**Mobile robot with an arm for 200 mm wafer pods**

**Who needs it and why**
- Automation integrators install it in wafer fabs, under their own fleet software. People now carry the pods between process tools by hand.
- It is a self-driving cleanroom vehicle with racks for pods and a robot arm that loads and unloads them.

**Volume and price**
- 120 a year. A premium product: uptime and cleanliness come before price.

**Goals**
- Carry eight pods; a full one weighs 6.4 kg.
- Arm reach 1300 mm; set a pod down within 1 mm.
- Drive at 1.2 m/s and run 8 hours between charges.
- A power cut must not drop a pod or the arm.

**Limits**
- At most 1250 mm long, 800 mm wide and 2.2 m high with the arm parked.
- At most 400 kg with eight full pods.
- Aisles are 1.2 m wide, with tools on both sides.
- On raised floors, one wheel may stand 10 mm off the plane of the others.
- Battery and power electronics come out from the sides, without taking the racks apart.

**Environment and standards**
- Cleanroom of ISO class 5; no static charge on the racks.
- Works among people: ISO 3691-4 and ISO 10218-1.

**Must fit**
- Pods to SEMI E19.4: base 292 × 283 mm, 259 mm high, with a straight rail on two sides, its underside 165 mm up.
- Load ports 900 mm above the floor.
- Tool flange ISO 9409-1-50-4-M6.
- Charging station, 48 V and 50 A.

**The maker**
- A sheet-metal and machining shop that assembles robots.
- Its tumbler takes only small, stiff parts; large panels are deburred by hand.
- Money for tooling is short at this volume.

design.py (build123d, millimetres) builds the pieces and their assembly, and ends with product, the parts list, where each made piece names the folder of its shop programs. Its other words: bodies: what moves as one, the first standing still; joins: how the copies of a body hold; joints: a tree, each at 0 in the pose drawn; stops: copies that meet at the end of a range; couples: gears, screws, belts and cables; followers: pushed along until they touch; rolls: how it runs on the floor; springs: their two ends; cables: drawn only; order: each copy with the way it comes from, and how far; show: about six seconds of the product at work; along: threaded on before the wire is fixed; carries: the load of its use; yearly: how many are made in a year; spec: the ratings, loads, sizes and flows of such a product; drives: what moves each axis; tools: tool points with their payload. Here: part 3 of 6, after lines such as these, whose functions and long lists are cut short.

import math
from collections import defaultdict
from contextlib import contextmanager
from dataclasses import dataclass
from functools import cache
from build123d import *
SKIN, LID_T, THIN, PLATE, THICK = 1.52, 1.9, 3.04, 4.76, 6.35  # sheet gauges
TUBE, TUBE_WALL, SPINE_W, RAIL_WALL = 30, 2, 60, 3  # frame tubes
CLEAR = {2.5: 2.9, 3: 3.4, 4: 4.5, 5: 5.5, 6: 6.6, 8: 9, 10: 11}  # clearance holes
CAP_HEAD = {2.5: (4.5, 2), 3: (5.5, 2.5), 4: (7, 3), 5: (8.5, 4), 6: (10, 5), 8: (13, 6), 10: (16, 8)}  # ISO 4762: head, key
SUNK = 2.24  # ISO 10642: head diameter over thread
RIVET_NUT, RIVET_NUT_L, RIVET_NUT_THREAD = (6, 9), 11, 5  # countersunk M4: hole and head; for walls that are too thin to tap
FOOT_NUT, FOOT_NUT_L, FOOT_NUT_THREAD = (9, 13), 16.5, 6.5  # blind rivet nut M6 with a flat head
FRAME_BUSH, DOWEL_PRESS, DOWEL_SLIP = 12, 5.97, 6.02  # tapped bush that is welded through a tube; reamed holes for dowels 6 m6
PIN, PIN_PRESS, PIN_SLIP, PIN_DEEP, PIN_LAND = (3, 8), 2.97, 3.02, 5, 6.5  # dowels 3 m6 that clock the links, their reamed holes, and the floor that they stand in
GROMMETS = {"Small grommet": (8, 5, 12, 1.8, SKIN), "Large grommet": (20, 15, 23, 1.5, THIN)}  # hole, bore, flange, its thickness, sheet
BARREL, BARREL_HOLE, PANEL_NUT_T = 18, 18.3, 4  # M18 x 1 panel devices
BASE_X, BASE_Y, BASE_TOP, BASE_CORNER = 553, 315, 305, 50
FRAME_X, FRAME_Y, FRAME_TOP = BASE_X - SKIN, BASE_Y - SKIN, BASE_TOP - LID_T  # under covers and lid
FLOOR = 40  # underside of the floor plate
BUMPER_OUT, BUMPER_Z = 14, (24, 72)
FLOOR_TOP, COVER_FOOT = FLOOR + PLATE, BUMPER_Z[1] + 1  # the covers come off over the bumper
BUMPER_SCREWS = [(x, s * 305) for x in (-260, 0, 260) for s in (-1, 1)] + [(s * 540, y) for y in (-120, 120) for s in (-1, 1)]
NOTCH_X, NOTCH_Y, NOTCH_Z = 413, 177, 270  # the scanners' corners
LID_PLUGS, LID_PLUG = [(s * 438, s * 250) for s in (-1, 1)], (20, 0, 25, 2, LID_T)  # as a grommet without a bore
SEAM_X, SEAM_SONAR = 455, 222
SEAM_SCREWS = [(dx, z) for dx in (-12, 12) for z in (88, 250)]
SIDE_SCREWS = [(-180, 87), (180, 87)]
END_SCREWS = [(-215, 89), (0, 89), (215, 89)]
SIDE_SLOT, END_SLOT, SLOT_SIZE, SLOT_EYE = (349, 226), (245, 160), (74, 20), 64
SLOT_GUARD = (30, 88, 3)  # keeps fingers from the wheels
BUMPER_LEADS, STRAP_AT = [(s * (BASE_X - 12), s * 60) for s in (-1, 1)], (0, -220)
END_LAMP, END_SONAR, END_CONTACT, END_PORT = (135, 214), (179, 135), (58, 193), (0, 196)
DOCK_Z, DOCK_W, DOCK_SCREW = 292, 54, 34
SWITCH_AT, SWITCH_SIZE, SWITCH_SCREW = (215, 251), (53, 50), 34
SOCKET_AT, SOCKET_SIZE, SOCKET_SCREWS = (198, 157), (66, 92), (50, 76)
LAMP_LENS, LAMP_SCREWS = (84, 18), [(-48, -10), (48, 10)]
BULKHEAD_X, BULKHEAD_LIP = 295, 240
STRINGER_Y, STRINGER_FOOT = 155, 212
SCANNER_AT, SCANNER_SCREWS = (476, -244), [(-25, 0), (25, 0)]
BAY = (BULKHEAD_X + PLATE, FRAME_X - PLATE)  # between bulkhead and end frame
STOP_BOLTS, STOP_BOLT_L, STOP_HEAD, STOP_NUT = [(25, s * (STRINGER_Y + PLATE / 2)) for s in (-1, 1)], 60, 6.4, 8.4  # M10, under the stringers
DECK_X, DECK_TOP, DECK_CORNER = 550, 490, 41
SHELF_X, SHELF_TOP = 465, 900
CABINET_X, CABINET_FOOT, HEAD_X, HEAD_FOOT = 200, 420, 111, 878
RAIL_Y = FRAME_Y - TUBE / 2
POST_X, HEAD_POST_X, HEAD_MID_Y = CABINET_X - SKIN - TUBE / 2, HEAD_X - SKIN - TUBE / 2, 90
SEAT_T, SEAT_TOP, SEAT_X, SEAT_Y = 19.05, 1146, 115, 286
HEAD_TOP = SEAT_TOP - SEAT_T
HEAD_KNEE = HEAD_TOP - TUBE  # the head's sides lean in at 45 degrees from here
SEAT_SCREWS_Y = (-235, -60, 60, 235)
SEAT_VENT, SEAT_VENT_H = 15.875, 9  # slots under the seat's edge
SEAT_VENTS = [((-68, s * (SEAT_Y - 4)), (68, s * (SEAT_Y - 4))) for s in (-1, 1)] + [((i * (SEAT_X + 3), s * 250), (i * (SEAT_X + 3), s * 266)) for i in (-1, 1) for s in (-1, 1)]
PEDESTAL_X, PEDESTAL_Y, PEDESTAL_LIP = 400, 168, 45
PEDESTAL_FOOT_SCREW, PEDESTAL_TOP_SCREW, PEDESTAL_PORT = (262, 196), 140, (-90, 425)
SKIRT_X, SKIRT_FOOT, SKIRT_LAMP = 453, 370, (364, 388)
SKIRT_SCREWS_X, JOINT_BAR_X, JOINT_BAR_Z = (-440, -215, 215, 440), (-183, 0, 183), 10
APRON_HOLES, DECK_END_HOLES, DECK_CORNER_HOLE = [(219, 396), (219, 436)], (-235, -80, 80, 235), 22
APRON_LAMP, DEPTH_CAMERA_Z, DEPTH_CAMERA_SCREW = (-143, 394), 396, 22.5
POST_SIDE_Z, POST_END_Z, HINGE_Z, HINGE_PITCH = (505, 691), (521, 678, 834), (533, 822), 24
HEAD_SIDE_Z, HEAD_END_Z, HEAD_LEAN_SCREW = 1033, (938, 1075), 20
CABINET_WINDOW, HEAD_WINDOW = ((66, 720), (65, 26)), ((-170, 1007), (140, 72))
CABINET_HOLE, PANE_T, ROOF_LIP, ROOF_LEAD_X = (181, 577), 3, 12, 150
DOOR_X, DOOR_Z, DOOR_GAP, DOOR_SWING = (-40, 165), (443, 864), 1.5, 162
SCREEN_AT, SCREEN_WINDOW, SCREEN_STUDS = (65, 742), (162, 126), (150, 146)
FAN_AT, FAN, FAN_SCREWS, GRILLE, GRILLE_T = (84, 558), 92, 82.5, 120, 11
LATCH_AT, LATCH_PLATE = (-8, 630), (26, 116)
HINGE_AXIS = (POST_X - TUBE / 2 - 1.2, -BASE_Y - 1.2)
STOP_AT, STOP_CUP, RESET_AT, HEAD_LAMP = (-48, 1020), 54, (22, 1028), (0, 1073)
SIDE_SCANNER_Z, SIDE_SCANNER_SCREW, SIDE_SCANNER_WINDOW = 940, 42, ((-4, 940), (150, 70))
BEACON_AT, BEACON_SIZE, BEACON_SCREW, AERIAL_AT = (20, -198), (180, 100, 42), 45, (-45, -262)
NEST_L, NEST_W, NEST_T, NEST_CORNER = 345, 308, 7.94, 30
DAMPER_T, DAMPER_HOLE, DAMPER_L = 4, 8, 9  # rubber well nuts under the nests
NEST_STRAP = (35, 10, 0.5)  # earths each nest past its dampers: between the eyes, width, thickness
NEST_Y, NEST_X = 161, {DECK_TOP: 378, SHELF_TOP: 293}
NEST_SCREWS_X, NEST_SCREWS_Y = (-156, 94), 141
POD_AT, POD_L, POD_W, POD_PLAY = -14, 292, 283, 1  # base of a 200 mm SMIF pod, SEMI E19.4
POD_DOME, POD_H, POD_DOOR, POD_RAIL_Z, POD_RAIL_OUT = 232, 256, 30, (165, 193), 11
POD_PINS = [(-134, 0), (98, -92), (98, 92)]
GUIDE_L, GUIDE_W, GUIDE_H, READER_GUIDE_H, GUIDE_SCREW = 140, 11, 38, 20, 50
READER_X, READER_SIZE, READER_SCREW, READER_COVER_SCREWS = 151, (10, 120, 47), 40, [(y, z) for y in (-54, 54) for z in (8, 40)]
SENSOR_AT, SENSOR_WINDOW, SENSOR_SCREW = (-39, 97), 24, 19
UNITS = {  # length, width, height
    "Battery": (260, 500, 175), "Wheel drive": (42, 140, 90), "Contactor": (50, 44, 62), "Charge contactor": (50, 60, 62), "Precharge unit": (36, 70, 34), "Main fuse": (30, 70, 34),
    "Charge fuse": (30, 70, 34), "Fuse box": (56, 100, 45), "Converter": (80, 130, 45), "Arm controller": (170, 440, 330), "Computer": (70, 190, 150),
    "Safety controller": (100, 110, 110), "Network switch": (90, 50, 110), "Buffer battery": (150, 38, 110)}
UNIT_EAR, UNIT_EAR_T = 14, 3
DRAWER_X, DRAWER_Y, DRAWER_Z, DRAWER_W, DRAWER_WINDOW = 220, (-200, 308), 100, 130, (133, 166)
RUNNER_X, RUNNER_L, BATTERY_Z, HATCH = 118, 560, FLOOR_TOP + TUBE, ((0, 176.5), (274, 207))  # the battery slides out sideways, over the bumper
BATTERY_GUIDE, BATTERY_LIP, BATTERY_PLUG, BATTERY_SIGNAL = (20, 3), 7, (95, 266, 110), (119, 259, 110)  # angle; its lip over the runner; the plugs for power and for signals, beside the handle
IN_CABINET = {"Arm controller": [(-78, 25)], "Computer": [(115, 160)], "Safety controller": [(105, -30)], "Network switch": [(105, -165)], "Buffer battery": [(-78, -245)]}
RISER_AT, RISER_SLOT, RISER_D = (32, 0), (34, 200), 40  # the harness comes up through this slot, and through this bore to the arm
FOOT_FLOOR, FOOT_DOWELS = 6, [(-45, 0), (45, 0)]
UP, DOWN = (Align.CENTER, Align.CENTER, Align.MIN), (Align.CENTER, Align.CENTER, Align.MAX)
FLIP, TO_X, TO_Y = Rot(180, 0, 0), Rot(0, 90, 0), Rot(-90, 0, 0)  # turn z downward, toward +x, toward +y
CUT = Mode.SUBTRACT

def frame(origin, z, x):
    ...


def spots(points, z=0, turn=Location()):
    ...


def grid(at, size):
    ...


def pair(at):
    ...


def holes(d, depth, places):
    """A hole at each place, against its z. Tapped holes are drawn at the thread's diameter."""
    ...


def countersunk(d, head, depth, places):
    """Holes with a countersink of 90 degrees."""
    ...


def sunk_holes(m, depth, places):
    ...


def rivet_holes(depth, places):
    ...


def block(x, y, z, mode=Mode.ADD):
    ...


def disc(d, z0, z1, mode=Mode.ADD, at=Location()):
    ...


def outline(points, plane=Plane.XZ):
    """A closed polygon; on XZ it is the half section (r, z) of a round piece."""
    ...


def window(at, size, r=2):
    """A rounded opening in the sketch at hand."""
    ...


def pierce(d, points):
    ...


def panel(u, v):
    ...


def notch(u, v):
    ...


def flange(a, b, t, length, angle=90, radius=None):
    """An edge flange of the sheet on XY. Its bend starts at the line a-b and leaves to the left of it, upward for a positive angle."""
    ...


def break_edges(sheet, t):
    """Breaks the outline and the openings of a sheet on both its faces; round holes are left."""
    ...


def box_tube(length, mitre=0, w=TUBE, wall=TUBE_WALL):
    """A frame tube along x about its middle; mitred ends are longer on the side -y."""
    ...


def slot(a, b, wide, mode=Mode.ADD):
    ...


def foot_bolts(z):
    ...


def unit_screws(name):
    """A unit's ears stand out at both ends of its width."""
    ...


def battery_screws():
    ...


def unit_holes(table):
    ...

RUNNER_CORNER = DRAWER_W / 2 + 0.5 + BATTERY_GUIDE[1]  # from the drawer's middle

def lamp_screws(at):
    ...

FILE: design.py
def lamp_opening(at):
    window(at, (LAMP_LENS[0] + 1, LAMP_LENS[1] + 1), 5)
    pierce(CLEAR[3], lamp_screws(at))


@cache
def make_end_cover(brushed=True):
    """Wraps both corners; the scanner looks out over the low one."""
    flat, bend, leg = BASE_Y - BASE_CORNER, BASE_CORNER - SKIN, BASE_X - BASE_CORNER - SEAM_X - 0.5
    seam = SEAM_X - FRAME_X
    with BuildPart() as cover:
        with BuildSketch():
            panel((-flat, flat), (COVER_FOOT, BASE_TOP))
            notch((-flat, -NOTCH_Y), (NOTCH_Z, BASE_TOP))
            notch((-DOCK_W / 2 - 0.5, DOCK_W / 2 + 0.5), (DOCK_Z - 8, BASE_TOP))
            with Locations(*pair(END_SLOT)):
                SlotOverall(*SLOT_SIZE, rotation=90, mode=CUT)
            with Locations(END_PORT):
                SlotOverall(64, 42, rotation=90, mode=CUT)
            pierce(10, pair((END_SLOT[0], END_SLOT[1] + SLOT_EYE)))
            pierce(BARREL_HOLE, pair(END_SONAR) + pair(END_CONTACT))
            pierce(CLEAR[4], END_SCREWS)
            pierce(CLEAR[3], pair((DOCK_SCREW, DOCK_Z + 3)))
            for at in pair(END_LAMP):
                lamp_opening(at)
        extrude(amount=SKIN)
        flange((flat, BASE_TOP), (flat, COVER_FOOT), SKIN, leg, -90, bend)
        flange((-flat, COVER_FOOT), (-flat, NOTCH_Z), SKIN, leg, -90, bend)
        for s in (-1, 1):
            holes(CLEAR[4], SKIN, [Pos(s * BASE_Y, z, seam + dx) * Rot(0, 90 * s, 0) for dx, z in SEAM_SCREWS if dx > 0])
            holes(29, SKIN, [Pos(s * BASE_Y, SEAM_SONAR, seam) * Rot(0, 90 * s, 0)])
        if brushed:
            break_edges(cover, SKIN)
    return cover.part


@cache
def make_seam_strip():
    with BuildPart() as strip:
        with BuildSketch():
            panel((-21, 21), (76, 262))
            pierce(BARREL_HOLE, [(0, SEAM_SONAR)])
        extrude(amount=PLATE)
        holes(4, PLATE, spots(SEAM_SCREWS, PLATE))
    return strip.part


@cache
def make_slot_guard():
    with BuildPart() as guard:
        with BuildSketch():
            RectangleRounded(*SLOT_GUARD[:2], 5)
        extrude(amount=SLOT_GUARD[2])
    return guard.part


def pedestal_feet():
    return grid((0, 0), [2 * v for v in PEDESTAL_FOOT_SCREW])


@cache
def make_lid(brushed=True):
    with BuildPart() as lid:
        with BuildSketch():
            RectangleRounded(2 * FRAME_X - 0.6, 2 * FRAME_Y - 0.6, BASE_CORNER - SKIN)
            for s in (-1, 1):
                notch((s * NOTCH_X, s * BASE_X), (-s * NOTCH_Y, -s * BASE_Y))
                notch((s * (BASE_X - 46), s * BASE_X), (-DOCK_W / 2 - 0.5, DOCK_W / 2 + 0.5))
            window((0, 0), (440, 260), 20)  # under the pedestal
            pierce(FOOT_NUT[1] + 1, pedestal_feet())
            pierce(LID_PLUG[0], LID_PLUGS)
        extrude(amount=LID_T)
        if brushed:
            break_edges(lid, LID_T)
    return lid.part


@cache
def make_bumper():
    """A safety edge on its rail, which reaches under the floor plate."""
    with BuildPart() as bumper:
        with BuildSketch(Plane.XY.offset(BUMPER_Z[0])):
            RectangleRounded(2 * (BASE_X + BUMPER_OUT), 2 * (BASE_Y + BUMPER_OUT), BASE_CORNER + BUMPER_OUT)
        extrude(amount=BUMPER_Z[1] - BUMPER_Z[0])
        fillet(bumper.edges().group_by(Axis.Z)[-1] + bumper.edges().group_by(Axis.Z)[0], BUMPER_OUT - 2)
        for grow, z0, z1 in ((0.3, FLOOR, BUMPER_Z[1]), (0.3, BUMPER_Z[0], FLOOR - 4), (-19, FLOOR - 4, FLOOR)):
            with BuildSketch(Plane.XY.offset(z0)):
                RectangleRounded(2 * (BASE_X + grow), 2 * (BASE_Y + grow), BASE_CORNER + grow)
            extrude(amount=z1 - z0, mode=CUT)
        holes(CLEAR[4], 4, spots(BUMPER_SCREWS, FLOOR))
        for at in spots(BUMPER_LEADS):
            disc(8, FLOOR, FLOOR + 7, at=at)  # glands of its leads
    return bumper.part


@cache
def make_pedestal_side():
    """A Z section: the foot turns outward, the top inward."""
    z0, z1, inner = BASE_TOP, DECK_TOP - TUBE, PEDESTAL_Y - THIN
    with BuildPart() as side:
        block((-PEDESTAL_X, PEDESTAL_X), (z0 + 2 * THIN, z1 - 2 * THIN), (0, THIN))
        flange((PEDESTAL_X, z0 + 2 * THIN), (-PEDESTAL_X, z0 + 2 * THIN), THIN, PEDESTAL_LIP - THIN)
        flange((-PEDESTAL_X, z1 - 2 * THIN), (PEDESTAL_X, z1 - 2 * THIN), THIN, PEDESTAL_LIP - THIN, -90)
        holes(CLEAR[6], THIN, [Pos(s * PEDESTAL_FOOT_SCREW[0], z0 + THIN, PEDESTAL_FOOT_SCREW[1] - inner) * TO_Y for s in (-1, 1)])
        holes(CLEAR[6], THIN, [Pos(s * POST_X, z1, PEDESTAL_TOP_SCREW - inner) * TO_Y for s in (-1, 1)])
    return side.part


@cache
def make_pedestal_end():
    half, top = PEDESTAL_Y - THIN, DECK_TOP - TUBE - THIN
    with BuildPart() as end:
        with BuildSketch() as blank:
            panel((-half, half), (BASE_TOP, top))
            chamfer(blank.vertices().group_by(Axis.Y)[-1], 5)
            pierce(GROMMETS["Large grommet"][0], [PEDESTAL_PORT])
        extrude(amount=THIN)
    return end.part


# ================================================================ tube frame
def nest_screws_x(level):
    return [NEST_X[level] + dx for dx in NEST_SCREWS_X]


def rail_top(level):
    """Holes for the nests' dampers in a long rail."""
    holes(DAMPER_HOLE, TUBE_WALL, spots([(s * x, RAIL_Y - NEST_Y - NEST_SCREWS_Y) for s in (-1, 1) for x in nest_screws_x(level)], TUBE / 2))


def rail_side(xs, z=0):
    rivet_holes(TUBE_WALL, [Pos(x, -TUBE / 2, z) * Rot(90, 0, 0) for x in xs])


DECK_RAIL_L, DECK_END_L = 2 * (DECK_X - TUBE / 2 - DECK_CORNER), 2 * (RAIL_Y - DECK_CORNER)
CROSS_L, SHELF_RAIL_L = 2 * RAIL_Y - TUBE, 2 * SHELF_X - TUBE


@cache
def make_deck_rail():
    with BuildPart() as rail:
        box_tube(DECK_RAIL_L, 22.5)
        rail_top(DECK_TOP)
        rail_side(SKIRT_SCREWS_X)
    return rail.part


@cache
def make_plain_tube(length, mitre):
    with BuildPart() as tube:
        box_tube(length, mitre)
    return tube.part


@cache
def make_deck_end():
    with BuildPart() as end:
        box_tube(DECK_END_L, 22.5)
        holes(CLEAR[4], TUBE_WALL, [Pos(x, -TUBE / 2, 0) * Rot(90, 0, 0) for x in DECK_END_HOLES])
    return end.part


@cache
def make_deck_corner():
    with BuildPart() as corner:
        box_tube(DECK_CORNER * math.sqrt(2), 22.5)
        holes(CLEAR[4], TUBE_WALL, [Pos(s * DECK_CORNER_HOLE, -TUBE / 2, 0) * Rot(90, 0, 0) for s in (-1, 1)])
    return corner.part


def make_shelf_end():
    return make_plain_tube(2 * RAIL_Y, 45)


def make_shelf_cross():
    return make_plain_tube(CROSS_L, 0)


@cache
def make_deck_cross():
    with BuildPart() as cross:
        box_tube(CROSS_L)
        holes(FRAME_BUSH + 0.1, TUBE, spots(pair((PEDESTAL_TOP_SCREW, 0)), TUBE / 2))
    return cross.part


@cache
def make_frame_bush():
    """The chamfers take the seams, which are dressed flush."""
    with BuildPart() as bush:
        disc(FRAME_BUSH, -TUBE, 0)
        chamfer(bush.edges().filter_by(GeomType.CIRCLE), 1.5)
        holes(6, TUBE, [Location()])
    return bush.part


def spine_ends(level):
    return (POST_X + TUBE / 2, DECK_X - TUBE) if level == DECK_TOP else (HEAD_POST_X + TUBE / 2, SHELF_X - TUBE)


@cache
def make_spine(level):
    x0, x1 = spine_ends(level)
    with BuildPart() as spine:
        box_tube(x1 - x0, w=SPINE_W)
        holes(DAMPER_HOLE, TUBE_WALL, spots([(x - (x0 + x1) / 2, s * (NEST_Y - NEST_SCREWS_Y)) for x in nest_screws_x(level) for s in (-1, 1)], TUBE / 2))
        rivet_holes(TUBE_WALL, spots([(nest_screws_x(level)[0] + NEST_STRAP[0] - (x0 + x1) / 2, s * (NEST_Y - NEST_SCREWS_Y)) for s in (-1, 1)], TUBE / 2))
    return spine.part


@cache
def make_shelf_rail():
    with BuildPart() as rail:
        box_tube(SHELF_RAIL_L, 45)
        rail_top(SHELF_TOP)
        rail_side((-POST_X, -HEAD_POST_X, 0, HEAD_POST_X, POST_X), 2)
        rivet_holes(TUBE_WALL, spots(pair((SIDE_SCANNER_SCREW, 0)), TUBE / 2))
    return rail.part


def post(z0, z1, faces):
    """An upright tube; `faces` gives the heights of the holes for each turn about its axis."""
    box_tube(z1 - z0)
    rivet_holes(TUBE_WALL, [Rot(turn, 0, 0) * Pos(z - (z0 + z1) / 2, 0, TUBE / 2) for turn, heights in faces.items() for z in heights])


def hinge_screws_z():
    return [z + s * HINGE_PITCH / 2 for z in HINGE_Z for s in (-1, 1)]


@cache
def make_cabinet_post():
    with BuildPart() as tube:
        post(DECK_TOP, SHELF_TOP - TUBE, {-90: POST_SIDE_Z, 0: POST_END_Z, 180: {*POST_END_Z, *hinge_screws_z()}})
    return tube.part


@cache
def make_head_post():
    with BuildPart() as tube:
        post(SHELF_TOP, HEAD_KNEE, {-90: [HEAD_SIDE_Z], 90: [HEAD_SIDE_Z], 0: HEAD_END_Z})
    return tube.part


HEAD_RAIL_L = 2 * (FRAME_Y - TUBE / 2 - PLATE * math.sqrt(2))


@cache
def make_head_rail():
    """Its side +y is the top."""
    with BuildPart() as rail:
        box_tube(HEAD_RAIL_L, 45, wall=RAIL_WALL)
        holes(FRAME_BUSH + 0.1, TUBE, [Pos(y, TUBE / 2, 0) * TO_Y for y in SEAT_SCREWS_Y])
    return rail.part


@cache
def make_rail_cap():
    with BuildPart() as cap:
        block((-TUBE / 2, TUBE / 2), (PLATE + 1, TUBE * math.sqrt(2) - 1), (-PLATE, 0))
        holes(4, PLATE, [Pos(0, HEAD_LEAN_SCREW, 0)])
    return cap.part


@cache
def make_apron():
    top = DECK_TOP - TUBE
    with BuildPart() as apron:
        with BuildSketch():
            panel((-240, -202), (372, top))
            panel((-202, -86), (376, 412))
            lamp_opening(APRON_LAMP)
            pierce(CLEAR[4], [(-y, z) for y, z in APRON_HOLES])
        extrude(amount=PLATE)
    return apron.part


@cache
def make_apron_leg():
    with BuildPart() as leg:
        with BuildSketch():
            panel((200, 232), (372, DECK_TOP - TUBE))
            pierce(CLEAR[4], APRON_HOLES)
        extrude(amount=PLATE)
    return leg.part


@cache
def make_camera_hanger():
    with BuildPart() as hanger:
        with BuildSketch():
            panel((-34, 34), (DEPTH_CAMERA_Z - 10, DECK_TOP - TUBE))
            pierce(CLEAR[3], pair((DEPTH_CAMERA_SCREW, DEPTH_CAMERA_Z)))
            pierce(12, [(0, DEPTH_CAMERA_Z)])
        extrude(amount=THIN)
    return hanger.part


def deck_screws():
    return grid((0, 0), (2 * POST_X, 2 * PEDESTAL_TOP_SCREW))


@cache
def make_equipment_plate():
    with BuildPart() as plate:
        with BuildSketch():
            RectangleRounded(2 * POST_X + TUBE - 2, CROSS_L - 4, 4)
            pierce(CLEAR[6], deck_screws())
            window(RISER_AT, RISER_SLOT, 10)
        extrude(amount=THIN)
        rivet_holes(THIN, spots(unit_holes(IN_CABINET), THIN))
    return plate.part


@cache
def make_edge_trim():
    with BuildPart() as trim:
        for grow, z0, z1, mode in ((3, -THIN - 1, 1, Mode.ADD), (4, -THIN, 0, CUT), (0, -THIN, 0, Mode.ADD), (-1.2, -THIN - 1, 1, CUT)):
            with BuildSketch(Plane.XY.offset(z0)):
                RectangleRounded(*[v + 2 * grow for v in RISER_SLOT], 10 + grow)
            extrude(amount=z1 - z0, mode=mode)
    return trim.part


def beacon_screws():
    return [(BEACON_AT[0] + s * BEACON_SCREW, BEACON_AT[1]) for s in (-1, 1)]


def seat_screws():
    return [(s * HEAD_POST_X, y) for s in (-1, 1) for y in SEAT_SCREWS_Y]


@cache
def make_arm_seat(vents=True, brushed=True):
    with BuildPart() as seat:
        with BuildSketch():
            RectangleRounded(2 * SEAT_X, 2 * SEAT_Y, 10)
            pierce(RISER_D, [(0, 0)])
        extrude(amount=SEAT_T)
        if brushed:
            break_edges(seat, SEAT_T)
        if vents:
            with BuildSketch():
                for ends in SEAT_VENTS:
                    slot(*ends, SEAT_VENT)
            extrude(amount=SEAT_VENT_H, mode=CUT)
        sunk_holes(6, SEAT_T, spots(seat_screws(), SEAT_T))
        holes(10, SEAT_T, foot_bolts(SEAT_T) + spots([AERIAL_AT], SEAT_T))
        holes(CLEAR[4], SEAT_T, spots(beacon_screws(), SEAT_T))
        holes(9, SEAT_T, spots([BEACON_AT], SEAT_T))
        holes(DOWEL_PRESS, SEAT_T, spots(FOOT_DOWELS, SEAT_T))
    return seat.part


# ================================================================ cabinet panels
def joint_bar_screws(side):
    return [(x, CABINET_FOOT + side * JOINT_BAR_Z) for x in JOINT_BAR_X]


def skirt_screws():
    return [(x, DECK_TOP - TUBE / 2) for x in SKIRT_SCREWS_X]

@cache
def make_deck_skirt(brushed=True):
    with BuildPart() as skirt:
        with BuildSketch():
            panel((-SKIRT_X, SKIRT_X), (SKIRT_FOOT, DECK_TOP - 3))
            notch((-CABINET_X - 0.5, CABINET_X + 0.5), (CABINET_FOOT - 0.5, DECK_TOP))
            notch((CABINET_X - 10, 258), (SKIRT_FOOT, SKIRT_FOOT + 8))
            lamp_opening(SKIRT_LAMP)
            pierce(CLEAR[4], skirt_screws() + joint_bar_screws(-1) + [(227, 385)])
            pierce(12, [(176, 385)])
        extrude(amount=SKIN)
        if brushed:
            break_edges(skirt, SKIN)
    return skirt.part


@cache
def make_joint_bar():
    with BuildPart() as bar:
        block((-CABINET_X + 4, CABINET_X - 4), (CABINET_FOOT - 19, CABINET_FOOT + 19), (0, PLATE))
        holes(4, PLATE, spots(joint_bar_screws(-1) + joint_bar_screws(1), PLATE))
    return bar.part


def cabinet_side_screws():
    return [(s * POST_X, z) for s in (-1, 1) for z in (*POST_SIDE_Z, SHELF_TOP - TUBE / 2 + 2)]


@cache
def make_cabinet_side(door, brushed=True):
    with BuildPart() as side:
        with BuildSketch():
            panel((-CABINET_X, CABINET_X), (CABINET_FOOT, SHELF_TOP))
            notch((-HEAD_X - 0.5, HEAD_X + 0.5), (HEAD_FOOT - 0.5, SHELF_TOP))
            pierce(CLEAR[4], cabinet_side_screws() + joint_bar_screws(1))
            if door:
                notch((DOOR_X[0] - DOOR_GAP, HINGE_AXIS[0] + 2.4), (DOOR_Z[0] - DOOR_GAP, DOOR_Z[1] + DOOR_GAP))
            else:
                with Locations((0, 790)), GridLocations(80, 14, 3, 6):  # the air comes in here: the fan draws it out through its filter, so every gap leaks inward
                    SlotOverall(64, 5, mode=CUT)
        extrude(amount=SKIN)
        if brushed:
            break_edges(side, SKIN)
    return side.part


@cache
def make_door(brushed=True):
    with BuildPart() as door:
        with BuildSketch():
            panel(DOOR_X, DOOR_Z)
            window(SCREEN_AT, SCREEN_WINDOW)
            pierce(FAN - 4, [FAN_AT])
            pierce(CLEAR[4], grid(FAN_AT, (FAN_SCREWS,) * 2))
            pierce(BARREL_HOLE, [LATCH_AT])
        extrude(amount=SKIN)
        holes(3, SKIN, spots(grid(SCREEN_AT, SCREEN_STUDS), SKIN))
        if brushed:
            break_edges(door, SKIN)
    return door.part


def window_screws():
    return grid(CABINET_WINDOW[0], [v + 12 for v in CABINET_WINDOW[1]])


def cabinet_end_screws():
    return [(s * RAIL_Y, z) for s in (-1, 1) for z in POST_END_Z]


@cache
def make_cabinet_end():
    with BuildPart() as end:
        with BuildSketch():
            panel((-FRAME_Y, FRAME_Y), (DECK_TOP + 0.5, SHELF_TOP - TUBE - 0.5))
            window(*CABINET_WINDOW)
            pierce(CLEAR[3], window_screws())
            pierce(CLEAR[4], cabinet_end_screws())
            pierce(5, [CABINET_HOLE])
        extrude(amount=SKIN)
    return end.part


def roof_leads():
    return [(ROOF_LEAD_X, s * NEST_Y + SENSOR_AT[1]) for s in (-1, 1)]


@cache
def make_cabinet_roof():
    """Stitch-welded under the shelf's tubes, from the head to the cabinet's end, which lies on its lip; in the vehicle's plan."""
    half, knee = CROSS_L / 2 - 0.3, CABINET_X - 3 * SKIN
    with BuildPart() as roof:
        with BuildSketch():
            panel((HEAD_POST_X, POST_X - TUBE / 2 - 0.3), (-RAIL_Y, RAIL_Y))
            panel((HEAD_POST_X, knee), (-half, half))
            pierce(GROMMETS["Small grommet"][0], roof_leads())
        extrude(amount=SKIN)
        flange((knee, half), (knee, -half), SKIN, ROOF_LIP, -90)
    return roof.part


def head_side_screws():
    return [(x, SHELF_TOP - TUBE / 2 + 2) for x in (-HEAD_POST_X, 0, HEAD_POST_X)] + pair((HEAD_POST_X, HEAD_SIDE_Z))


LEAN_FACE = Pos(0, HEAD_KNEE, 0) * Rot(-45, 0, 0)  # inside of the leaning strip, in the head side's coordinates
KEY_AT = (0, 22)


@cache
def make_head_side(brushed=True):
    knee = HEAD_KNEE - SKIN * math.tan(math.radians(22.5))
    with BuildPart() as side:
        with BuildSketch():
            panel((-HEAD_X, HEAD_X), (HEAD_FOOT, knee))
            window(*SIDE_SCANNER_WINDOW, 6)
            lamp_opening(HEAD_LAMP)
            pierce(STOP_CUP + 0.4, [STOP_AT])
            pierce(BARREL_HOLE, [RESET_AT])
            pierce(CLEAR[4], head_side_screws())
        extrude(amount=SKIN)
        flange((-HEAD_X, knee), (HEAD_X, knee), SKIN, 37.5, -45)
        holes(CLEAR[4], SKIN, [LEAN_FACE * p for p in spots(pair((HEAD_POST_X, HEAD_LEAN_SCREW)), SKIN)])
        holes(BARREL_HOLE, SKIN, [LEAN_FACE * Pos(*KEY_AT, SKIN)])
        if brushed:
            break_edges(side, SKIN)
    return side.part


def head_end_screws():
    return [(s * RAIL_Y, z) for s in (-1, 1) for z in HEAD_END_Z]


@cache
def make_head_end(brushed=True):
    with BuildPart() as end:
        with BuildSketch() as blank:
            panel((0.3 - FRAME_Y, FRAME_Y - 0.3), (SHELF_TOP + 0.5, HEAD_TOP - 0.5))
            chamfer(blank.vertices().group_by(Axis.Y)[-1], TUBE)
            window(*HEAD_WINDOW, 5)
            pierce(CLEAR[4], head_end_screws())
        extrude(amount=SKIN)
        if brushed:
            break_edges(end, SKIN)
    return end.part


@cache
def make_head_pane():
    """Bonded behind the window of the head's end, up to the post that covers the window's edge."""
    (y, z), (wide, tall) = HEAD_WINDOW
    with BuildPart() as pane:
        block((y - wide / 2 - 10, -HEAD_MID_Y - TUBE / 2 - 1), (z - tall / 2 - 10, z + tall / 2 + 10), (0, PANE_T))
    return pane.part


# ================================================================ nests
def guide_places():
    """x runs along a guide, y outward from the pod."""
    along, across = POD_L / 2 + POD_PLAY, POD_W / 2 + POD_PLAY
    return [Pos(POD_AT, 0, 0) * Rot(0, 0, a) * Pos(0, d, 0) for a, d in ((0, across), (180, across), (90, along), (-90, along))]


def guide_screws():
    return spots(pair((GUIDE_SCREW, GUIDE_W / 2)), 0, FLIP)


def nest_screws():
    return [(x, s * NEST_SCREWS_Y) for x in NEST_SCREWS_X for s in (-1, 1)]


def sensor_screws():
    return [(SENSOR_AT[0] + s * SENSOR_SCREW, SENSOR_AT[1]) for s in (-1, 1)]


def nest_under_screws():
    return [g * p for g in guide_places() for p in guide_screws()] + spots([(READER_X, s * READER_SCREW) for s in (-1, 1)], 0, FLIP)


@cache
def make_nest_plate(brushed=True):
    with BuildPart() as nest:
        with BuildSketch():
            RectangleRounded(NEST_L, NEST_W, NEST_CORNER)
            window(SENSOR_AT, (SENSOR_WINDOW,) * 2, 4)
            window((62, 0), (16, 56), 4)
            window((-136, 32), (14, 34), 4)
            pierce(11, [(-135, -105), (-135, 105), (119, -105), (119, 105)])
            window((READER_X - 4, 0), (16, 8), 3)  # for the reader's lead
        extrude(amount=NEST_T)
        sunk_holes(4, NEST_T, spots(nest_screws(), NEST_T) + nest_under_screws())
        holes(DOWEL_PRESS, NEST_T, spots(POD_PINS, NEST_T))
        holes(3, NEST_T, spots(sensor_screws(), NEST_T))
        if brushed:
            break_edges(nest, NEST_T)
    return nest.part


GUIDE_SECTION = [(0, 0), (GUIDE_W, 0), (GUIDE_W, GUIDE_H), (GUIDE_W - 2.5, GUIDE_H), (0, 18)]
READER_GUIDE_SECTION = [(0, 0), (GUIDE_W, 0), (GUIDE_W, READER_GUIDE_H), (GUIDE_W - 5, READER_GUIDE_H), (0, 10)]  # low, and of plastic: the reader's field goes through it


@cache
def make_pod_guide(at_reader=False):
    with BuildPart() as guide:
        extrude(outline(READER_GUIDE_SECTION if at_reader else GUIDE_SECTION, Plane.YZ), GUIDE_L / 2, both=True)
        holes(4, 12, guide_screws())
    return guide.part


@cache
def make_damper():
    """A rubber well nut, drawn before the screw bulges it under the tube's wall"""
    with BuildPart() as damper:
        disc(14, 0, DAMPER_T)
        disc(DAMPER_HOLE, -DAMPER_L, 0)
        Hole(2)
    return damper.part


@cache
def make_nest_strap():
    """One eye is screwed to the bare tube. The other lies on a damper, and the nest's screw clamps it against a masked patch of the plate."""
    long, wide, t = NEST_STRAP
    run = [(-wide / 2, DAMPER_T - t), (9, DAMPER_T - t), (14, 0), (19, DAMPER_T - 3 * t), (24, 0), (long + wide / 2, 0)]
    with BuildPart() as strap:
        extrude(outline(run + [(x, z + t) for x, z in run[::-1]]), wide / 2, both=True)
        holes(CLEAR[4], DAMPER_T, spots([(0, 0), (long, 0)], DAMPER_T))
    return strap.part


def reader_threads():
    return (4, 10, spots([(0, s * READER_SCREW) for s in (-1, 1)], 0, FLIP)), (3, 8, [Pos(READER_SIZE[0] / 2, y, z) * TO_X for y, z in READER_COVER_SCREWS])


@cache
def make_reader():
    with BuildPart() as reader:
        Box(*READER_SIZE, align=UP)
        block((-4, 4), (-READER_SIZE[1] / 2 - 12, 0), (6, 34))  # its plug
        block((-READER_SIZE[0] / 2, 1 - READER_SIZE[0] / 2), (-24, 24), (29, 41), CUT)  # its window
        holes(5, 2, [Pos(0, -READER_SIZE[1] / 2 - 12, z) * Rot(90, 0, 0) for z in (13, 27)])
        for threads in reader_threads():
            holes(*threads)
    return reader.part


@cache
def make_reader_cover():
    half, top = READER_SIZE[1] / 2 + 3, READER_SIZE[2] - 1
    with BuildPart() as cover:
        with BuildSketch():
            panel((-half, half), (0.5, top))
            pierce(CLEAR[3], READER_COVER_SCREWS)
        extrude(amount=SKIN)
        flange((-half, top), (half, top), SKIN, 9, -90)
    return cover.part


@cache
def make_pod_sensor():
    with BuildPart() as sensor:
        block((-24, 24), (-10, 10), (-3, 0))
        block((-10, 10), (-10, 10), (-14, NEST_T - 2))
        disc(8, 0, NEST_T)
        holes(CLEAR[3], 3, spots(pair((SENSOR_SCREW, 0))))
    return sensor.part


@cache
def make_dowel(d, length):
    with BuildPart() as pin:
        disc(d, 0, length)
        chamfer(pin.edges().filter_by(GeomType.CIRCLE), 0.5)
    return pin.part


@cache
def make_pod_door():
    with BuildPart() as door:
        with BuildSketch():
            RectangleRounded(POD_L - 14, POD_W - 14, 22)
        extrude(amount=POD_DOOR - 6)
        block((-12, 12), (-65, 65), (POD_DOOR - 6, POD_DOOR + 14))  # locates the cassette
        for s in (-1, 1):
            block((-60, -12), (s * 40, s * 48), (POD_DOOR - 6, POD_DOOR + 8))
        with BuildSketch(Plane.XY.offset(3)):
            RectangleRounded(POD_L - 60, POD_W - 60, 22)
        extrude(amount=POD_DOOR - 12, mode=CUT)
        countersunk(7, 12, 16, spots([(x - POD_AT, y) for x, y in POD_PINS], 0, FLIP))
    return door.part


@cache
def make_pod_shell():
    with BuildPart() as shell:
        for wall, mode in ((0, Mode.ADD), (3, CUT)):
            with BuildSketch(Plane.XY.offset(6 - 2 * wall)):
                RectangleRounded(POD_L - wall * 14 / 3, POD_W - wall * 14 / 3, 22)
            extrude(amount=POD_DOOR - 6 + wall, mode=mode)
            with BuildSketch(Plane.XY.offset(POD_DOOR - wall)):
                RectangleRounded(POD_DOME - 2 * wall, POD_DOME - 2 * wall, 14 - wall)
            extrude(amount=POD_H - POD_DOOR, mode=mode)
        with BuildSketch(Plane.XY.offset(POD_H)):  # the rim of its top
            RectangleRounded(POD_DOME + 6, POD_DOME + 6, 17)
            RectangleRounded(POD_DOME - 4, POD_DOME - 4, 12, mode=CUT)
        extrude(amount=3, both=True)
    return shell.part


@cache
def make_pod_rails():
    with BuildPart() as rails:
        for s in (-1, 1):
            block((-POD_DOME / 2, POD_DOME / 2), (s * POD_DOME / 2, s * (POD_DOME / 2 + POD_RAIL_OUT)), POD_RAIL_Z)
            block((50, 62), (s * POD_DOME / 2, s * (POD_DOME / 2 + 1)), (POD_RAIL_Z[0] - 38, POD_RAIL_Z[0]))
    return rails.part


# ================================================================ bought units of the vehicle
@cache
def make_unit(name):
    """A cased unit with two ears, cooling ribs on top if it is long, and two plugs at each end of its width."""
    length, width, tall = UNITS[name]
    with BuildPart() as unit:
        Box(length, width, tall, align=UP)
        fillet(unit.edges().filter_by(Axis.Z), 3)
        Box(length - 6, width + 2 * UNIT_EAR, UNIT_EAR_T, align=UP)
        if length > 60:
            with Locations((0, 0, tall)), GridLocations(length / 9, 0, 5, 1):
                Box(length / 20, width - 30, 4, align=DOWN, mode=CUT)
        with Locations((0, 0, tall)), GridLocations(length / 3, width - 14, 2, 2):
            Box(min(length / 4, 24), 8, 6, align=UP)
        holes(CLEAR[4], UNIT_EAR_T, spots(unit_screws(name), UNIT_EAR_T))
    return unit.part


@cache
def make_battery():
    """A drawer pack: grooves for the guides, a handle, four plugs and an ear at the hatch, and a grip in the far end."""
    length, width, tall = UNITS["Battery"]
    x, y, z = BATTERY_PLUG
    with BuildPart() as battery:
        Box(length, width, tall, align=UP)
        fillet(battery.edges().filter_by(Axis.Z), 3)
        block((3 - length / 2, length / 2 - 3), (0, width / 2 + UNIT_EAR), (0, UNIT_EAR_T))
        block((-70, 70), (0, width / 2 + 50), (118, 134))
        block((-58, 58), (width / 2, width / 2 + 36), (118, 134), CUT)
        block((-58, 58), (-width / 2, 35 - width / 2), (110, 140), CUT)
        for s in (-1, 1):
            block((s * (RUNNER_X - 3), s * length), (-width, width), (BATTERY_LIP - 1, BATTERY_LIP + BATTERY_GUIDE[1] + 1.5), CUT)
            block((s * x - 12, s * x + 12), (0, y + 10), (z - 45, z))
            block((s * BATTERY_SIGNAL[0] - 7, s * BATTERY_SIGNAL[0] + 7), (0, y), (z - 25, z))
        holes(CLEAR[4], UNIT_EAR_T, spots(battery_screws(), UNIT_EAR_T))
    return battery.part


SCANNER_THREADS = 3, 8, spots(SCANNER_SCREWS, 0, FLIP)


@cache
def make_scanner_body():
    """Its display looks along -y."""
    with BuildPart() as body:
        Box(80, 80, 50, align=UP)
        fillet(body.edges().filter_by(Axis.Z), 4)
        block((-33, 33), (-40, -38), (12, 43), CUT)
        holes(*SCANNER_THREADS)
    return body.part


@cache
def make_scanner_head():
    with BuildPart() as head:
        revolve(outline([(0, 51), (30, 51), (26, 74), (37, 100), (39, 100), (39, 114), (35, 118), (0, 118)]), Axis.Z)
        block((-37, 37), (-37, 37), (50, 52))
        block((-33, 33), (-39.8, -38), (12, 43))
    return head.part


@cache
def make_side_scanner():
    """Stands on the shelf rail; its axis lies along z, which looks out of the vehicle."""
    foot = SHELF_TOP - SIDE_SCANNER_Z
    with BuildPart() as scanner:
        block((-32, 32), (foot, 32), (-52, -4))
        block((-50, 50), (foot, foot + 3), (-26, -4))
        disc(60, -4, 26)
        holes(CLEAR[4], 3, [Pos(s * SIDE_SCANNER_SCREW, foot + 3, -TUBE / 2) * TO_Y for s in (-1, 1)])
    return scanner.part


@cache
def make_side_scanner_cap():
    with BuildPart() as cap:
        disc(66, 26, 38)
        fillet(cap.edges().group_by(Axis.Z)[-1], 3)
    return cap.part


DEPTH_CAMERA_THREADS = 3, 6, spots(pair((DEPTH_CAMERA_SCREW, 0)), 0, FLIP)


@cache
def make_depth_camera():
    with BuildPart() as camera:
        with BuildSketch():
            SlotOverall(90, 25)
        extrude(amount=25)
        with BuildSketch(Plane.XY.offset(25)):
            SlotOverall(82, 17)
        extrude(amount=-1, mode=CUT)
        holes(10, 4, spots([(x, 0) for x in (-30, -10, 12, 30)], 25))
        holes(*DEPTH_CAMERA_THREADS)
    return camera.part


LAMP_THREADS = 3, 8, spots(LAMP_SCREWS)


@cache
def make_lamp():
    """z = 0 lies against the back of its panel."""
    with BuildPart() as lamp:
        with BuildSketch():
            RectangleRounded(106, 30, 3)
        extrude(amount=-12)
        with BuildSketch():
            RectangleRounded(*LAMP_LENS, 5)
        extrude(amount=5)
        holes(*LAMP_THREADS)
    return lamp.part


@cache
def make_panel_device(head_d, head_h, deep):
    """Sensor, contact or button with a thread M18 x 1; z = 0 is the panel's face."""
    with BuildPart() as device:
        disc(head_d, 0, head_h)
        chamfer(device.edges().group_by(Axis.Z)[-1], 0.8)
        disc(head_d - 8, head_h - 0.6, head_h, CUT)
        disc(BARREL, -deep, 0)
    return device.part


@cache
def make_panel_nut(d):
    with BuildPart() as nut:
        with BuildSketch():
            RegularPolygon(d / 2 + 3, 6 if d < 30 else 12, major_radius=False)
            Circle(d / 2, mode=CUT)
        extrude(amount=-PANEL_NUT_T)
    return nut.part


@cache
def make_stop_cup():
    r = STOP_CUP / 2
    with BuildPart() as cup:
        revolve(outline([(0, -26), (r - 3, -26), (r - 1.5, 2), (r + 4, 2), (r + 4, 0), (r, 0), (r, -29), (0, -29)]), Axis.Z)
        block((-10, 10), (-19, 19), (-70, -29))  # two normally closed contacts
    return cup.part


@cache
def make_stop_head():
    with BuildPart() as head:
        disc(40, -14, 0)
        fillet(head.edges().group_by(Axis.Z)[-1], 7)
        disc(22, -26, -14)
    return head.part


DOCK_THREADS = 3, 8, spots(pair((DOCK_SCREW, 3)))


@cache
def make_dock_sensor():
    with BuildPart() as sensor:
        block((-DOCK_W / 2, DOCK_W / 2), (-7, BASE_TOP - DOCK_Z + 1), (-43, SKIN))
        fillet(sensor.edges().filter_by(Axis.Z), 2)
        block((-40, 40), (-4, 9), (-9, 0))
        holes(*DOCK_THREADS)
    return sensor.part


SWITCH_THREADS = 3, 8, spots(pair((SWITCH_SCREW, 0)))


@cache
def make_main_switch():
    with BuildPart() as switch:
        block((-40, 40), (-22, 22), (-36, 0))
        block((-24, 24), (-22, 22), (0, 1))
        block((-9, 9), (-14, 14), (1, 4))
        holes(*SWITCH_THREADS)
    return switch.part


@cache
def make_charge_socket():
    with BuildPart() as plug:
        with BuildSketch():
            RectangleRounded(*SOCKET_SIZE, 4)
        extrude(amount=3)
        block((-18, 18), (-27, 27), (-34, 0))
        with BuildSketch(Plane.XY.offset(3)):
            RectangleRounded(30, 48, 6)
        extrude(amount=-20, mode=CUT)
        holes(CLEAR[4], 3, spots(grid((0, 0), SOCKET_SCREWS), 3))
    return plug.part


WINDOW_THREADS = 3, 8, spots(grid((0, 0), [v + 12 for v in CABINET_WINDOW[1]]))


@cache
def make_nest_camera():
    """Looks at the lower nests through the cabinet's end."""
    w, h = CABINET_WINDOW[1]
    with BuildPart() as camera:
        block((-w / 2 - 11, w / 2 + 11), (-h / 2 - 11, h / 2 + 11), (-20, 0))
        holes(*WINDOW_THREADS)
    return camera.part


@cache
def make_screen():
    with BuildPart() as screen:
        block((-88, 88), (-80, 80), (-2, 0))
        block((-84, 84), (-66, 66), (-26, -2))
        holes(CLEAR[3], 2, spots(grid((0, 0), SCREEN_STUDS)))
    return screen.part


@cache
def make_fan():
    with BuildPart() as fan:
        with BuildSketch():
            RectangleRounded(FAN, FAN, 4)
            Circle(FAN / 2 - 2, mode=CUT)
            Circle(17)
            with PolarLocations(30, 7):
                Rectangle(32, 2.5, rotation=20)
            pierce(CLEAR[4], grid((0, 0), (FAN_SCREWS,) * 2))
        extrude(amount=-25)
    return fan.part


GRILLE_THREADS = 4, 9.5, spots(grid((0, 0), (FAN_SCREWS,) * 2), 0, FLIP)


@cache
def make_grille():
    with BuildPart() as grille:
        with BuildSketch():
            RectangleRounded(GRILLE, GRILLE, 5)
        extrude(amount=GRILLE_T)
        chamfer(grille.edges().group_by(Axis.Z)[-1], 3)
        with BuildSketch():
            with GridLocations(0, 6, 1, 13):
                Rectangle(74, 3)
        extrude(amount=GRILLE_T, mode=CUT)
        block((-46, 46), (-46, 46), (GRILLE_T - 0.6, GRILLE_T), CUT)
        holes(*GRILLE_THREADS)
    return grille.part


@cache
def make_latch():
    with BuildPart() as latch:
        with BuildSketch():
            with Locations((0, -34)):
                RectangleRounded(*LATCH_PLATE, 6)
        extrude(amount=5)
        block((-8, 8), (-84, -16), (3.5, 5), CUT)
        disc(BARREL, -14, 0)
        Hole(5.05)
    return latch.part


SPINDLE_THREADS = 4, 9, [Pos(0, 0, -17) * FLIP]


@cache
def make_latch_spindle():
    with BuildPart() as spindle:
        disc(10, -14.1, 5.05)
        disc(14, 5.05, 7)
        block((-3.5, 3.5), (-3.5, 3.5), (-17, -14.1))
        holes(*SPINDLE_THREADS)
    return spindle.part


@cache
def make_latch_cam():
    with BuildPart() as cam:
        block((-28, 7), (-7, 7), (-17, -14.1))
        block((-3.55, 3.55), (-3.55, 3.55), (-17, -14.1), CUT)
        block((-28, -25), (-7, 7), (-17, -SKIN - 0.05))
        block((-44, -25), (-7, 7), (-SKIN - 3, -SKIN - 0.05))
    return cam.part


def hinge_screws():
    return [Pos(0.2, -RAIL_Y - HINGE_AXIS[1], s * HINGE_PITCH / 2) * Rot(0, -90, 0) for s in (-1, 1)]


@cache
def make_hinge_leaf(fixed):
    """About the pin, which stands along z."""
    inner = -FRAME_Y - HINGE_AXIS[1]
    with BuildPart() as leaf:
        if fixed:
            block((0.2, 1.2), (0, 26), (-20, 20))
            block((-1, 1.2), (0, inner + 1.3), (-8.1, 8.1), CUT)
            for s in (-1, 1):
                disc(4.2, s * 8.1, s * 20)
            disc(2, -20, 20)
            holes(CLEAR[4], 1, hinge_screws())
        else:
            block((-13, -3), (inner, inner + 1), (-20, 20))
            block((-3, -0.6), (inner, inner + 1), (-8, 8))
            block((-1.6, -0.6), (0, inner), (-8, 8))
            disc(4.2, -8, 8)
            disc(2.06, -8, 8, CUT)
    return leaf.part


BEACON_THREADS = 4, 12, spots(pair((BEACON_SCREW, 0)), 0, FLIP)
BEACON_LENSES = (-50, 0), (10, 60)


@cache
def make_beacon(part):
    """A half-round signal lamp: 0 is its body, 1 and 2 its lenses."""
    length, wide, tall = BEACON_SIZE
    with BuildPart() as beacon:
        with BuildSketch(Plane.YZ) as section:
            with BuildLine():
                ThreePointArc((-wide / 2, 14), (0, tall), (wide / 2, 14))
                Polyline((wide / 2, 14), (wide / 2, 0), (-wide / 2, 0), (-wide / 2, 14))
            make_face()
        extrude(amount=length / 2, both=True)
        for x in BEACON_LENSES[part - 1:part] if part else BEACON_LENSES:
            block(x, (-wide, wide), (14, tall + 1), Mode.INTERSECT if part else CUT)
        if part:  # the seam between its two segments
            extrude(Pos(sum(x) / 2, 0) * (Pos(0, 0, 3) * section.sketch - Pos(0, 0, -1) * section.sketch), 1, both=True, mode=CUT)
        else:
            for s in (-1, 1):
                split(bisect_by=Plane((s * length / 2, 0, 14), z_dir=(s, 0, 0.6)), keep=Keep.BOTTOM)
            holes(*BEACON_THREADS)
    return beacon.part


@cache
def make_aerial():
    with BuildPart() as aerial:
        disc(12, 0, 32)
        disc(10, -10, 0)
        disc(8, 0, 100, at=Pos(0, 0, 26) * TO_X)
    return aerial.part


# ================================================================ standard fasteners
@cache
def make_screw(kind, m, length):
    """Cap ISO 4762, Button ISO 7380 or Sunk ISO 10642; the face that bears, or the top of a sunk head, lies on z = 0."""
    r, tip = m / 2, 0.1 * m
    head_r, key = CAP_HEAD[m][0] / 2, CAP_HEAD[m][1] if kind == "Cap" else 0.62 * m
    head = {"Cap": [(r, 0), (head_r, 0), (head_r, 0.9 * m), (head_r - 0.08 * m, m), (0, m)],
            "Button": [(r, 0), (0.95 * m, 0), (0.95 * m, 0.08 * m), (0.75 * m, 0.36 * m), (0.4 * m, 0.55 * m), (0, 0.55 * m)],
            "Sunk": [(r, (1 - SUNK) * r), (SUNK * r, 0), (0, 0)]}[kind]
    with BuildPart() as screw:
        revolve(outline([(0, -length), (r - tip, -length), (r, tip - length), *head]), Axis.Z)
        with BuildSketch(Plane.XY.offset(head[-1][1])):
            RegularPolygon(key / 2, 6, major_radius=False)
        extrude(amount=-0.4 * m, mode=CUT)
    return screw.part


@cache
def make_tapping_screw():
    with BuildPart() as screw:
        disc(5.6, 0, 2.2)
        fillet(screw.edges().group_by(Axis.Z)[-1], 1.2)
        disc(2.9, -9.5, 0)
    return screw.part


@cache
def make_stud():
    with BuildPart() as stud:
        disc(3, 0, 10)
    return stud.part


@cache
def make_nut(m, across, tall):
    with BuildPart() as nut:
        with BuildSketch():
            RegularPolygon(across / 2, 6, major_radius=False)
            Circle(m / 2, mode=CUT)
        extrude(amount=tall)
    return nut.part


@cache
def make_lock_nut():
    """ISO 10511 M3."""
    with BuildPart() as nut:
        add(make_nut(3, 5.5, 2.4))
        disc(5.2, 2.4, 4)
        Hole(1.5)
    return nut.part


@cache
def make_stop_bolt():
    """ISO 4017 M10."""
    with BuildPart() as bolt:
        with BuildSketch():
            RegularPolygon(8, 6, major_radius=False)
        extrude(amount=STOP_HEAD)
        disc(10, -STOP_BOLT_L, 0)
    return bolt.part


@cache
def make_rivet_nut():
    """The collar that setting folds out behind the wall is left off"""
    r, head, neck = RIVET_NUT[0] / 2, RIVET_NUT[1] / 2, RIVET_NUT_THREAD - RIVET_NUT_L
    with BuildPart() as nut:
        revolve(outline([(2.35, 0), (head, 0), (r, r - head), (r, -RIVET_NUT_L), (2, -RIVET_NUT_L), (2, neck), (2.35, neck)]), Axis.Z)
    return nut.part


@cache
def make_foot_nut():
    """Its collar is left off too"""
    with BuildPart() as nut:
        disc(FOOT_NUT[1], 0, 1.5)
        disc(FOOT_NUT[0], -FOOT_NUT_L, 0)
        disc(7.2, FOOT_NUT_THREAD - FOOT_NUT_L, 1.5, CUT)
        Hole(3)
    return nut.part


# ================================================================ layout: every copy's place, body, joins and step of assembly
AT, BODIES, JOINS, STEPS = defaultdict(list), defaultdict(list, base=[]), [], [[]]
JOINTS, COUPLES, DRIVES, STOPS, SPRINGS, FOLLOWERS, CABLES = [], [], [], [], [], [], []
SCREW_STANDARD = {"Cap": "ISO4762", "Button": "ISO7380", "Sunk": "ISO10642"}
HALVES, ABOVE, BELOW = (Location(), Rot(0, 0, 180)), (0, 0, 1), (0, 0, -1)  # the vehicle is the same from both ends


def point(at, *local):
    return [round(v, 3) for v in (at * Pos(*local or (0, 0, 0))).position]


def way(at, x=0, y=0, z=1):
    return [round(v, 5) for v in ((at * Pos(x, y, z)).position - at.position).normalized()]


def side_plane(y):
    return frame((0, -y, 0), (0, -1, 0), (1, 0, 0))


def end_plane(x):
    return frame((x, 0, 0), (1, 0, 0), (0, 1, 0))


def place(name, at, body="base"):
    AT[name].append(at)
    BODIES[body].append(f"{name}-{len(AT[name])}")
    return BODIES[body][-1]


def step(copies, toward, travel, *then):
    """`then` are further moves on the way out."""
    STEPS[-1].append({"put": copies, "path": [[travel * v for v in toward], *map(list, then)]} if then else {"put": copies, "from": list(toward), "travel": travel})


def put(name, at, body="base", toward=None, travel=60, **joins):
    """One copy in a step of its own; it comes along its z, and glue=, weld=, press= name what it is joined to."""
    copy = place(name, at, body)
    step([copy], toward or way(at), travel)
    JOINS.extend([copy, other, kind] for kind, others in joins.items() for other in others)
    return copy


def put_all(name, places, body="base", travel=30, side=1, then=()):
    """Copies that do not touch each other: one step for each direction."""
    by_way = defaultdict(list)
    for at in places:
        by_way[tuple(way(at, z=side))].append(place(name, at, body))
    for toward, copies in by_way.items():
        step(copies, toward, travel, *then)
    return sum(by_way.values(), [])


def screws(kind, m, length, at, places, body="base", more=6, then=()):
    put_all(f"{kind} screw M{m}x{length}", [at * p for p in places], body, length + more, then=then)


def nearest(at, names):
    """The copy of these pieces whose x axis passes closest."""
    offsets = {f"{name}-{k + 1}": (there.inverse() * at).position for name in names for k, there in enumerate(AT[name])}
    return min(offsets, key=lambda copy: (round(math.hypot(offsets[copy].Y, offsets[copy].Z)), abs(offsets[copy].X)))


def blind_nuts(places, *hosts, name="Rivet nut", join="crimp"):
    """Nuts that are set from outside, each in the nearest of the hosts."""
    for copy in put_all(name, places, travel=20):
        JOINS.append([copy, nearest(AT[name][int(copy.split("-")[-1]) - 1], hosts), join])


@contextmanager
def group(name, toward, travel, *then):
    """What is put inside is built aside, and then comes as one."""
    STEPS.append([])
    yield
    steps = STEPS.pop()
    STEPS[-1].append({"group": name, "steps": steps})
    step(["@" + name], toward, travel, *then)


def hinge(name, on, at, axis, moves=None, **more):
    JOINTS.append({"name": name, "type": "hinge", "on": on, "moves": moves or name, "at": point(at), "axis": list(axis), **more})


def bearing(size, at, fixed, turning, side):
    rings = [place(f"Bearing {size[0]}x{size[1]} {ring} ring", at, body) for ring, body in (("outer", fixed), ("inner", turning))]
    step(rings, way(at, z=side), 60)
    return rings


def panel_device(name, at, thick, body="base"):
    """A device with a thread M18 in a panel whose face lies at `at`, and its nut."""
    put(name, at, body, travel=50)
    put("Panel nut", at * Pos(0, 0, -thick), body, way(at, z=-1), 50)


def lamp(plane, at, thick, name="Amber lamp"):
    put(name, plane * Pos(*at), toward=way(plane, z=-1), travel=20)
    screws("Button", 3, 8 if thick == SKIN else 12, plane, spots(lamp_screws(at), thick))


def units(table, z, screw):
    for name, places in table.items():
        for at in spots(places, z):
            put(name, at, travel=70)
            screws("Cap", 4, screw, at, spots(unit_screws(name), UNIT_EAR_T))


def pin_in(host, at, body):
    """A dowel, pressed half its length into the face at `at`."""
    put("Clocking pin", at * Pos(0, 0, -PIN[1] / 2), body, travel=10, press=[host])


# ---------------------------------------------------------------- base
def lay_chassis():
    floor = put("Floor plate", Pos(0, 0, FLOOR))
    walls = [put("Bulkhead", half * end_plane(BULKHEAD_X), toward=ABOVE, weld=[floor]) for half in HALVES]
    sides = [put("Side frame", half * side_plane(FRAME_Y - THIN), weld=[floor, *walls]) for half in HALVES]
    for half, wall in zip(HALVES, walls):
        for side in HALVES:
            at = half * Pos(DRAWER_X, 0) * side * side_plane(0) * Pos(-RUNNER_CORNER, DRAWER_Z - BATTERY_GUIDE[1])
            runner = place("Drawer runner", at)
            step([runner], ABOVE, 30, [70 * v for v in way(half, -1, 0, 0)], (0, 0, 190))
            JOINS.extend([runner, frame_side, "weld"] for frame_side in sides)
        end = put("End frame", half * end_plane(BAY[1]), weld=[floor])
        for y in (STRINGER_Y, -STRINGER_Y - PLATE):
            put("Stringer", half * side_plane(y), toward=ABOVE, travel=100, weld=[wall, end])
    runners = [put("Battery runner", Pos(x, 0, BATTERY_Z - TUBE / 2) * Rot(0, 0, 90), weld=[floor]) for x in (RUNNER_X, -RUNNER_X)]
    for half, runner in zip(HALVES, runners):
        corner = (RUNNER_X + TUBE / 2 + BATTERY_GUIDE[1], 0, BATTERY_Z + BATTERY_LIP + BATTERY_GUIDE[1])
        put("Battery guide", half * frame(corner, (0, -1, 0), (-1, 0, 0)), toward=ABOVE, weld=[runner])
    put("Battery stop", side_plane(UNITS["Battery"][1] / 2), toward=ABOVE, weld=runners)
    for half, wall in zip(HALVES, walls):
        JOINS.extend([nut, wall, "crimp"] for nut in put_all("Foot nut", [half * p for p in spots(pedestal_feet()[2:], FRAME_TOP)]))
    blind_nuts(spots(battery_screws(), BATTERY_Z), "Battery runner")
    blind_nuts([half * side_plane(FRAME_Y) * p for half in HALVES for p in spots(SIDE_SCREWS)] + [side_plane(FRAME_Y) * p for p in spots(grid(SOCKET_AT, SOCKET_SCREWS))], "Side frame")
    put("Drain strap", Pos(*STRAP_AT, FLOOR), toward=BELOW)
    screws("Button", 4, 6, Location(), spots([STRAP_AT], FLOOR - 1.5, FLIP))
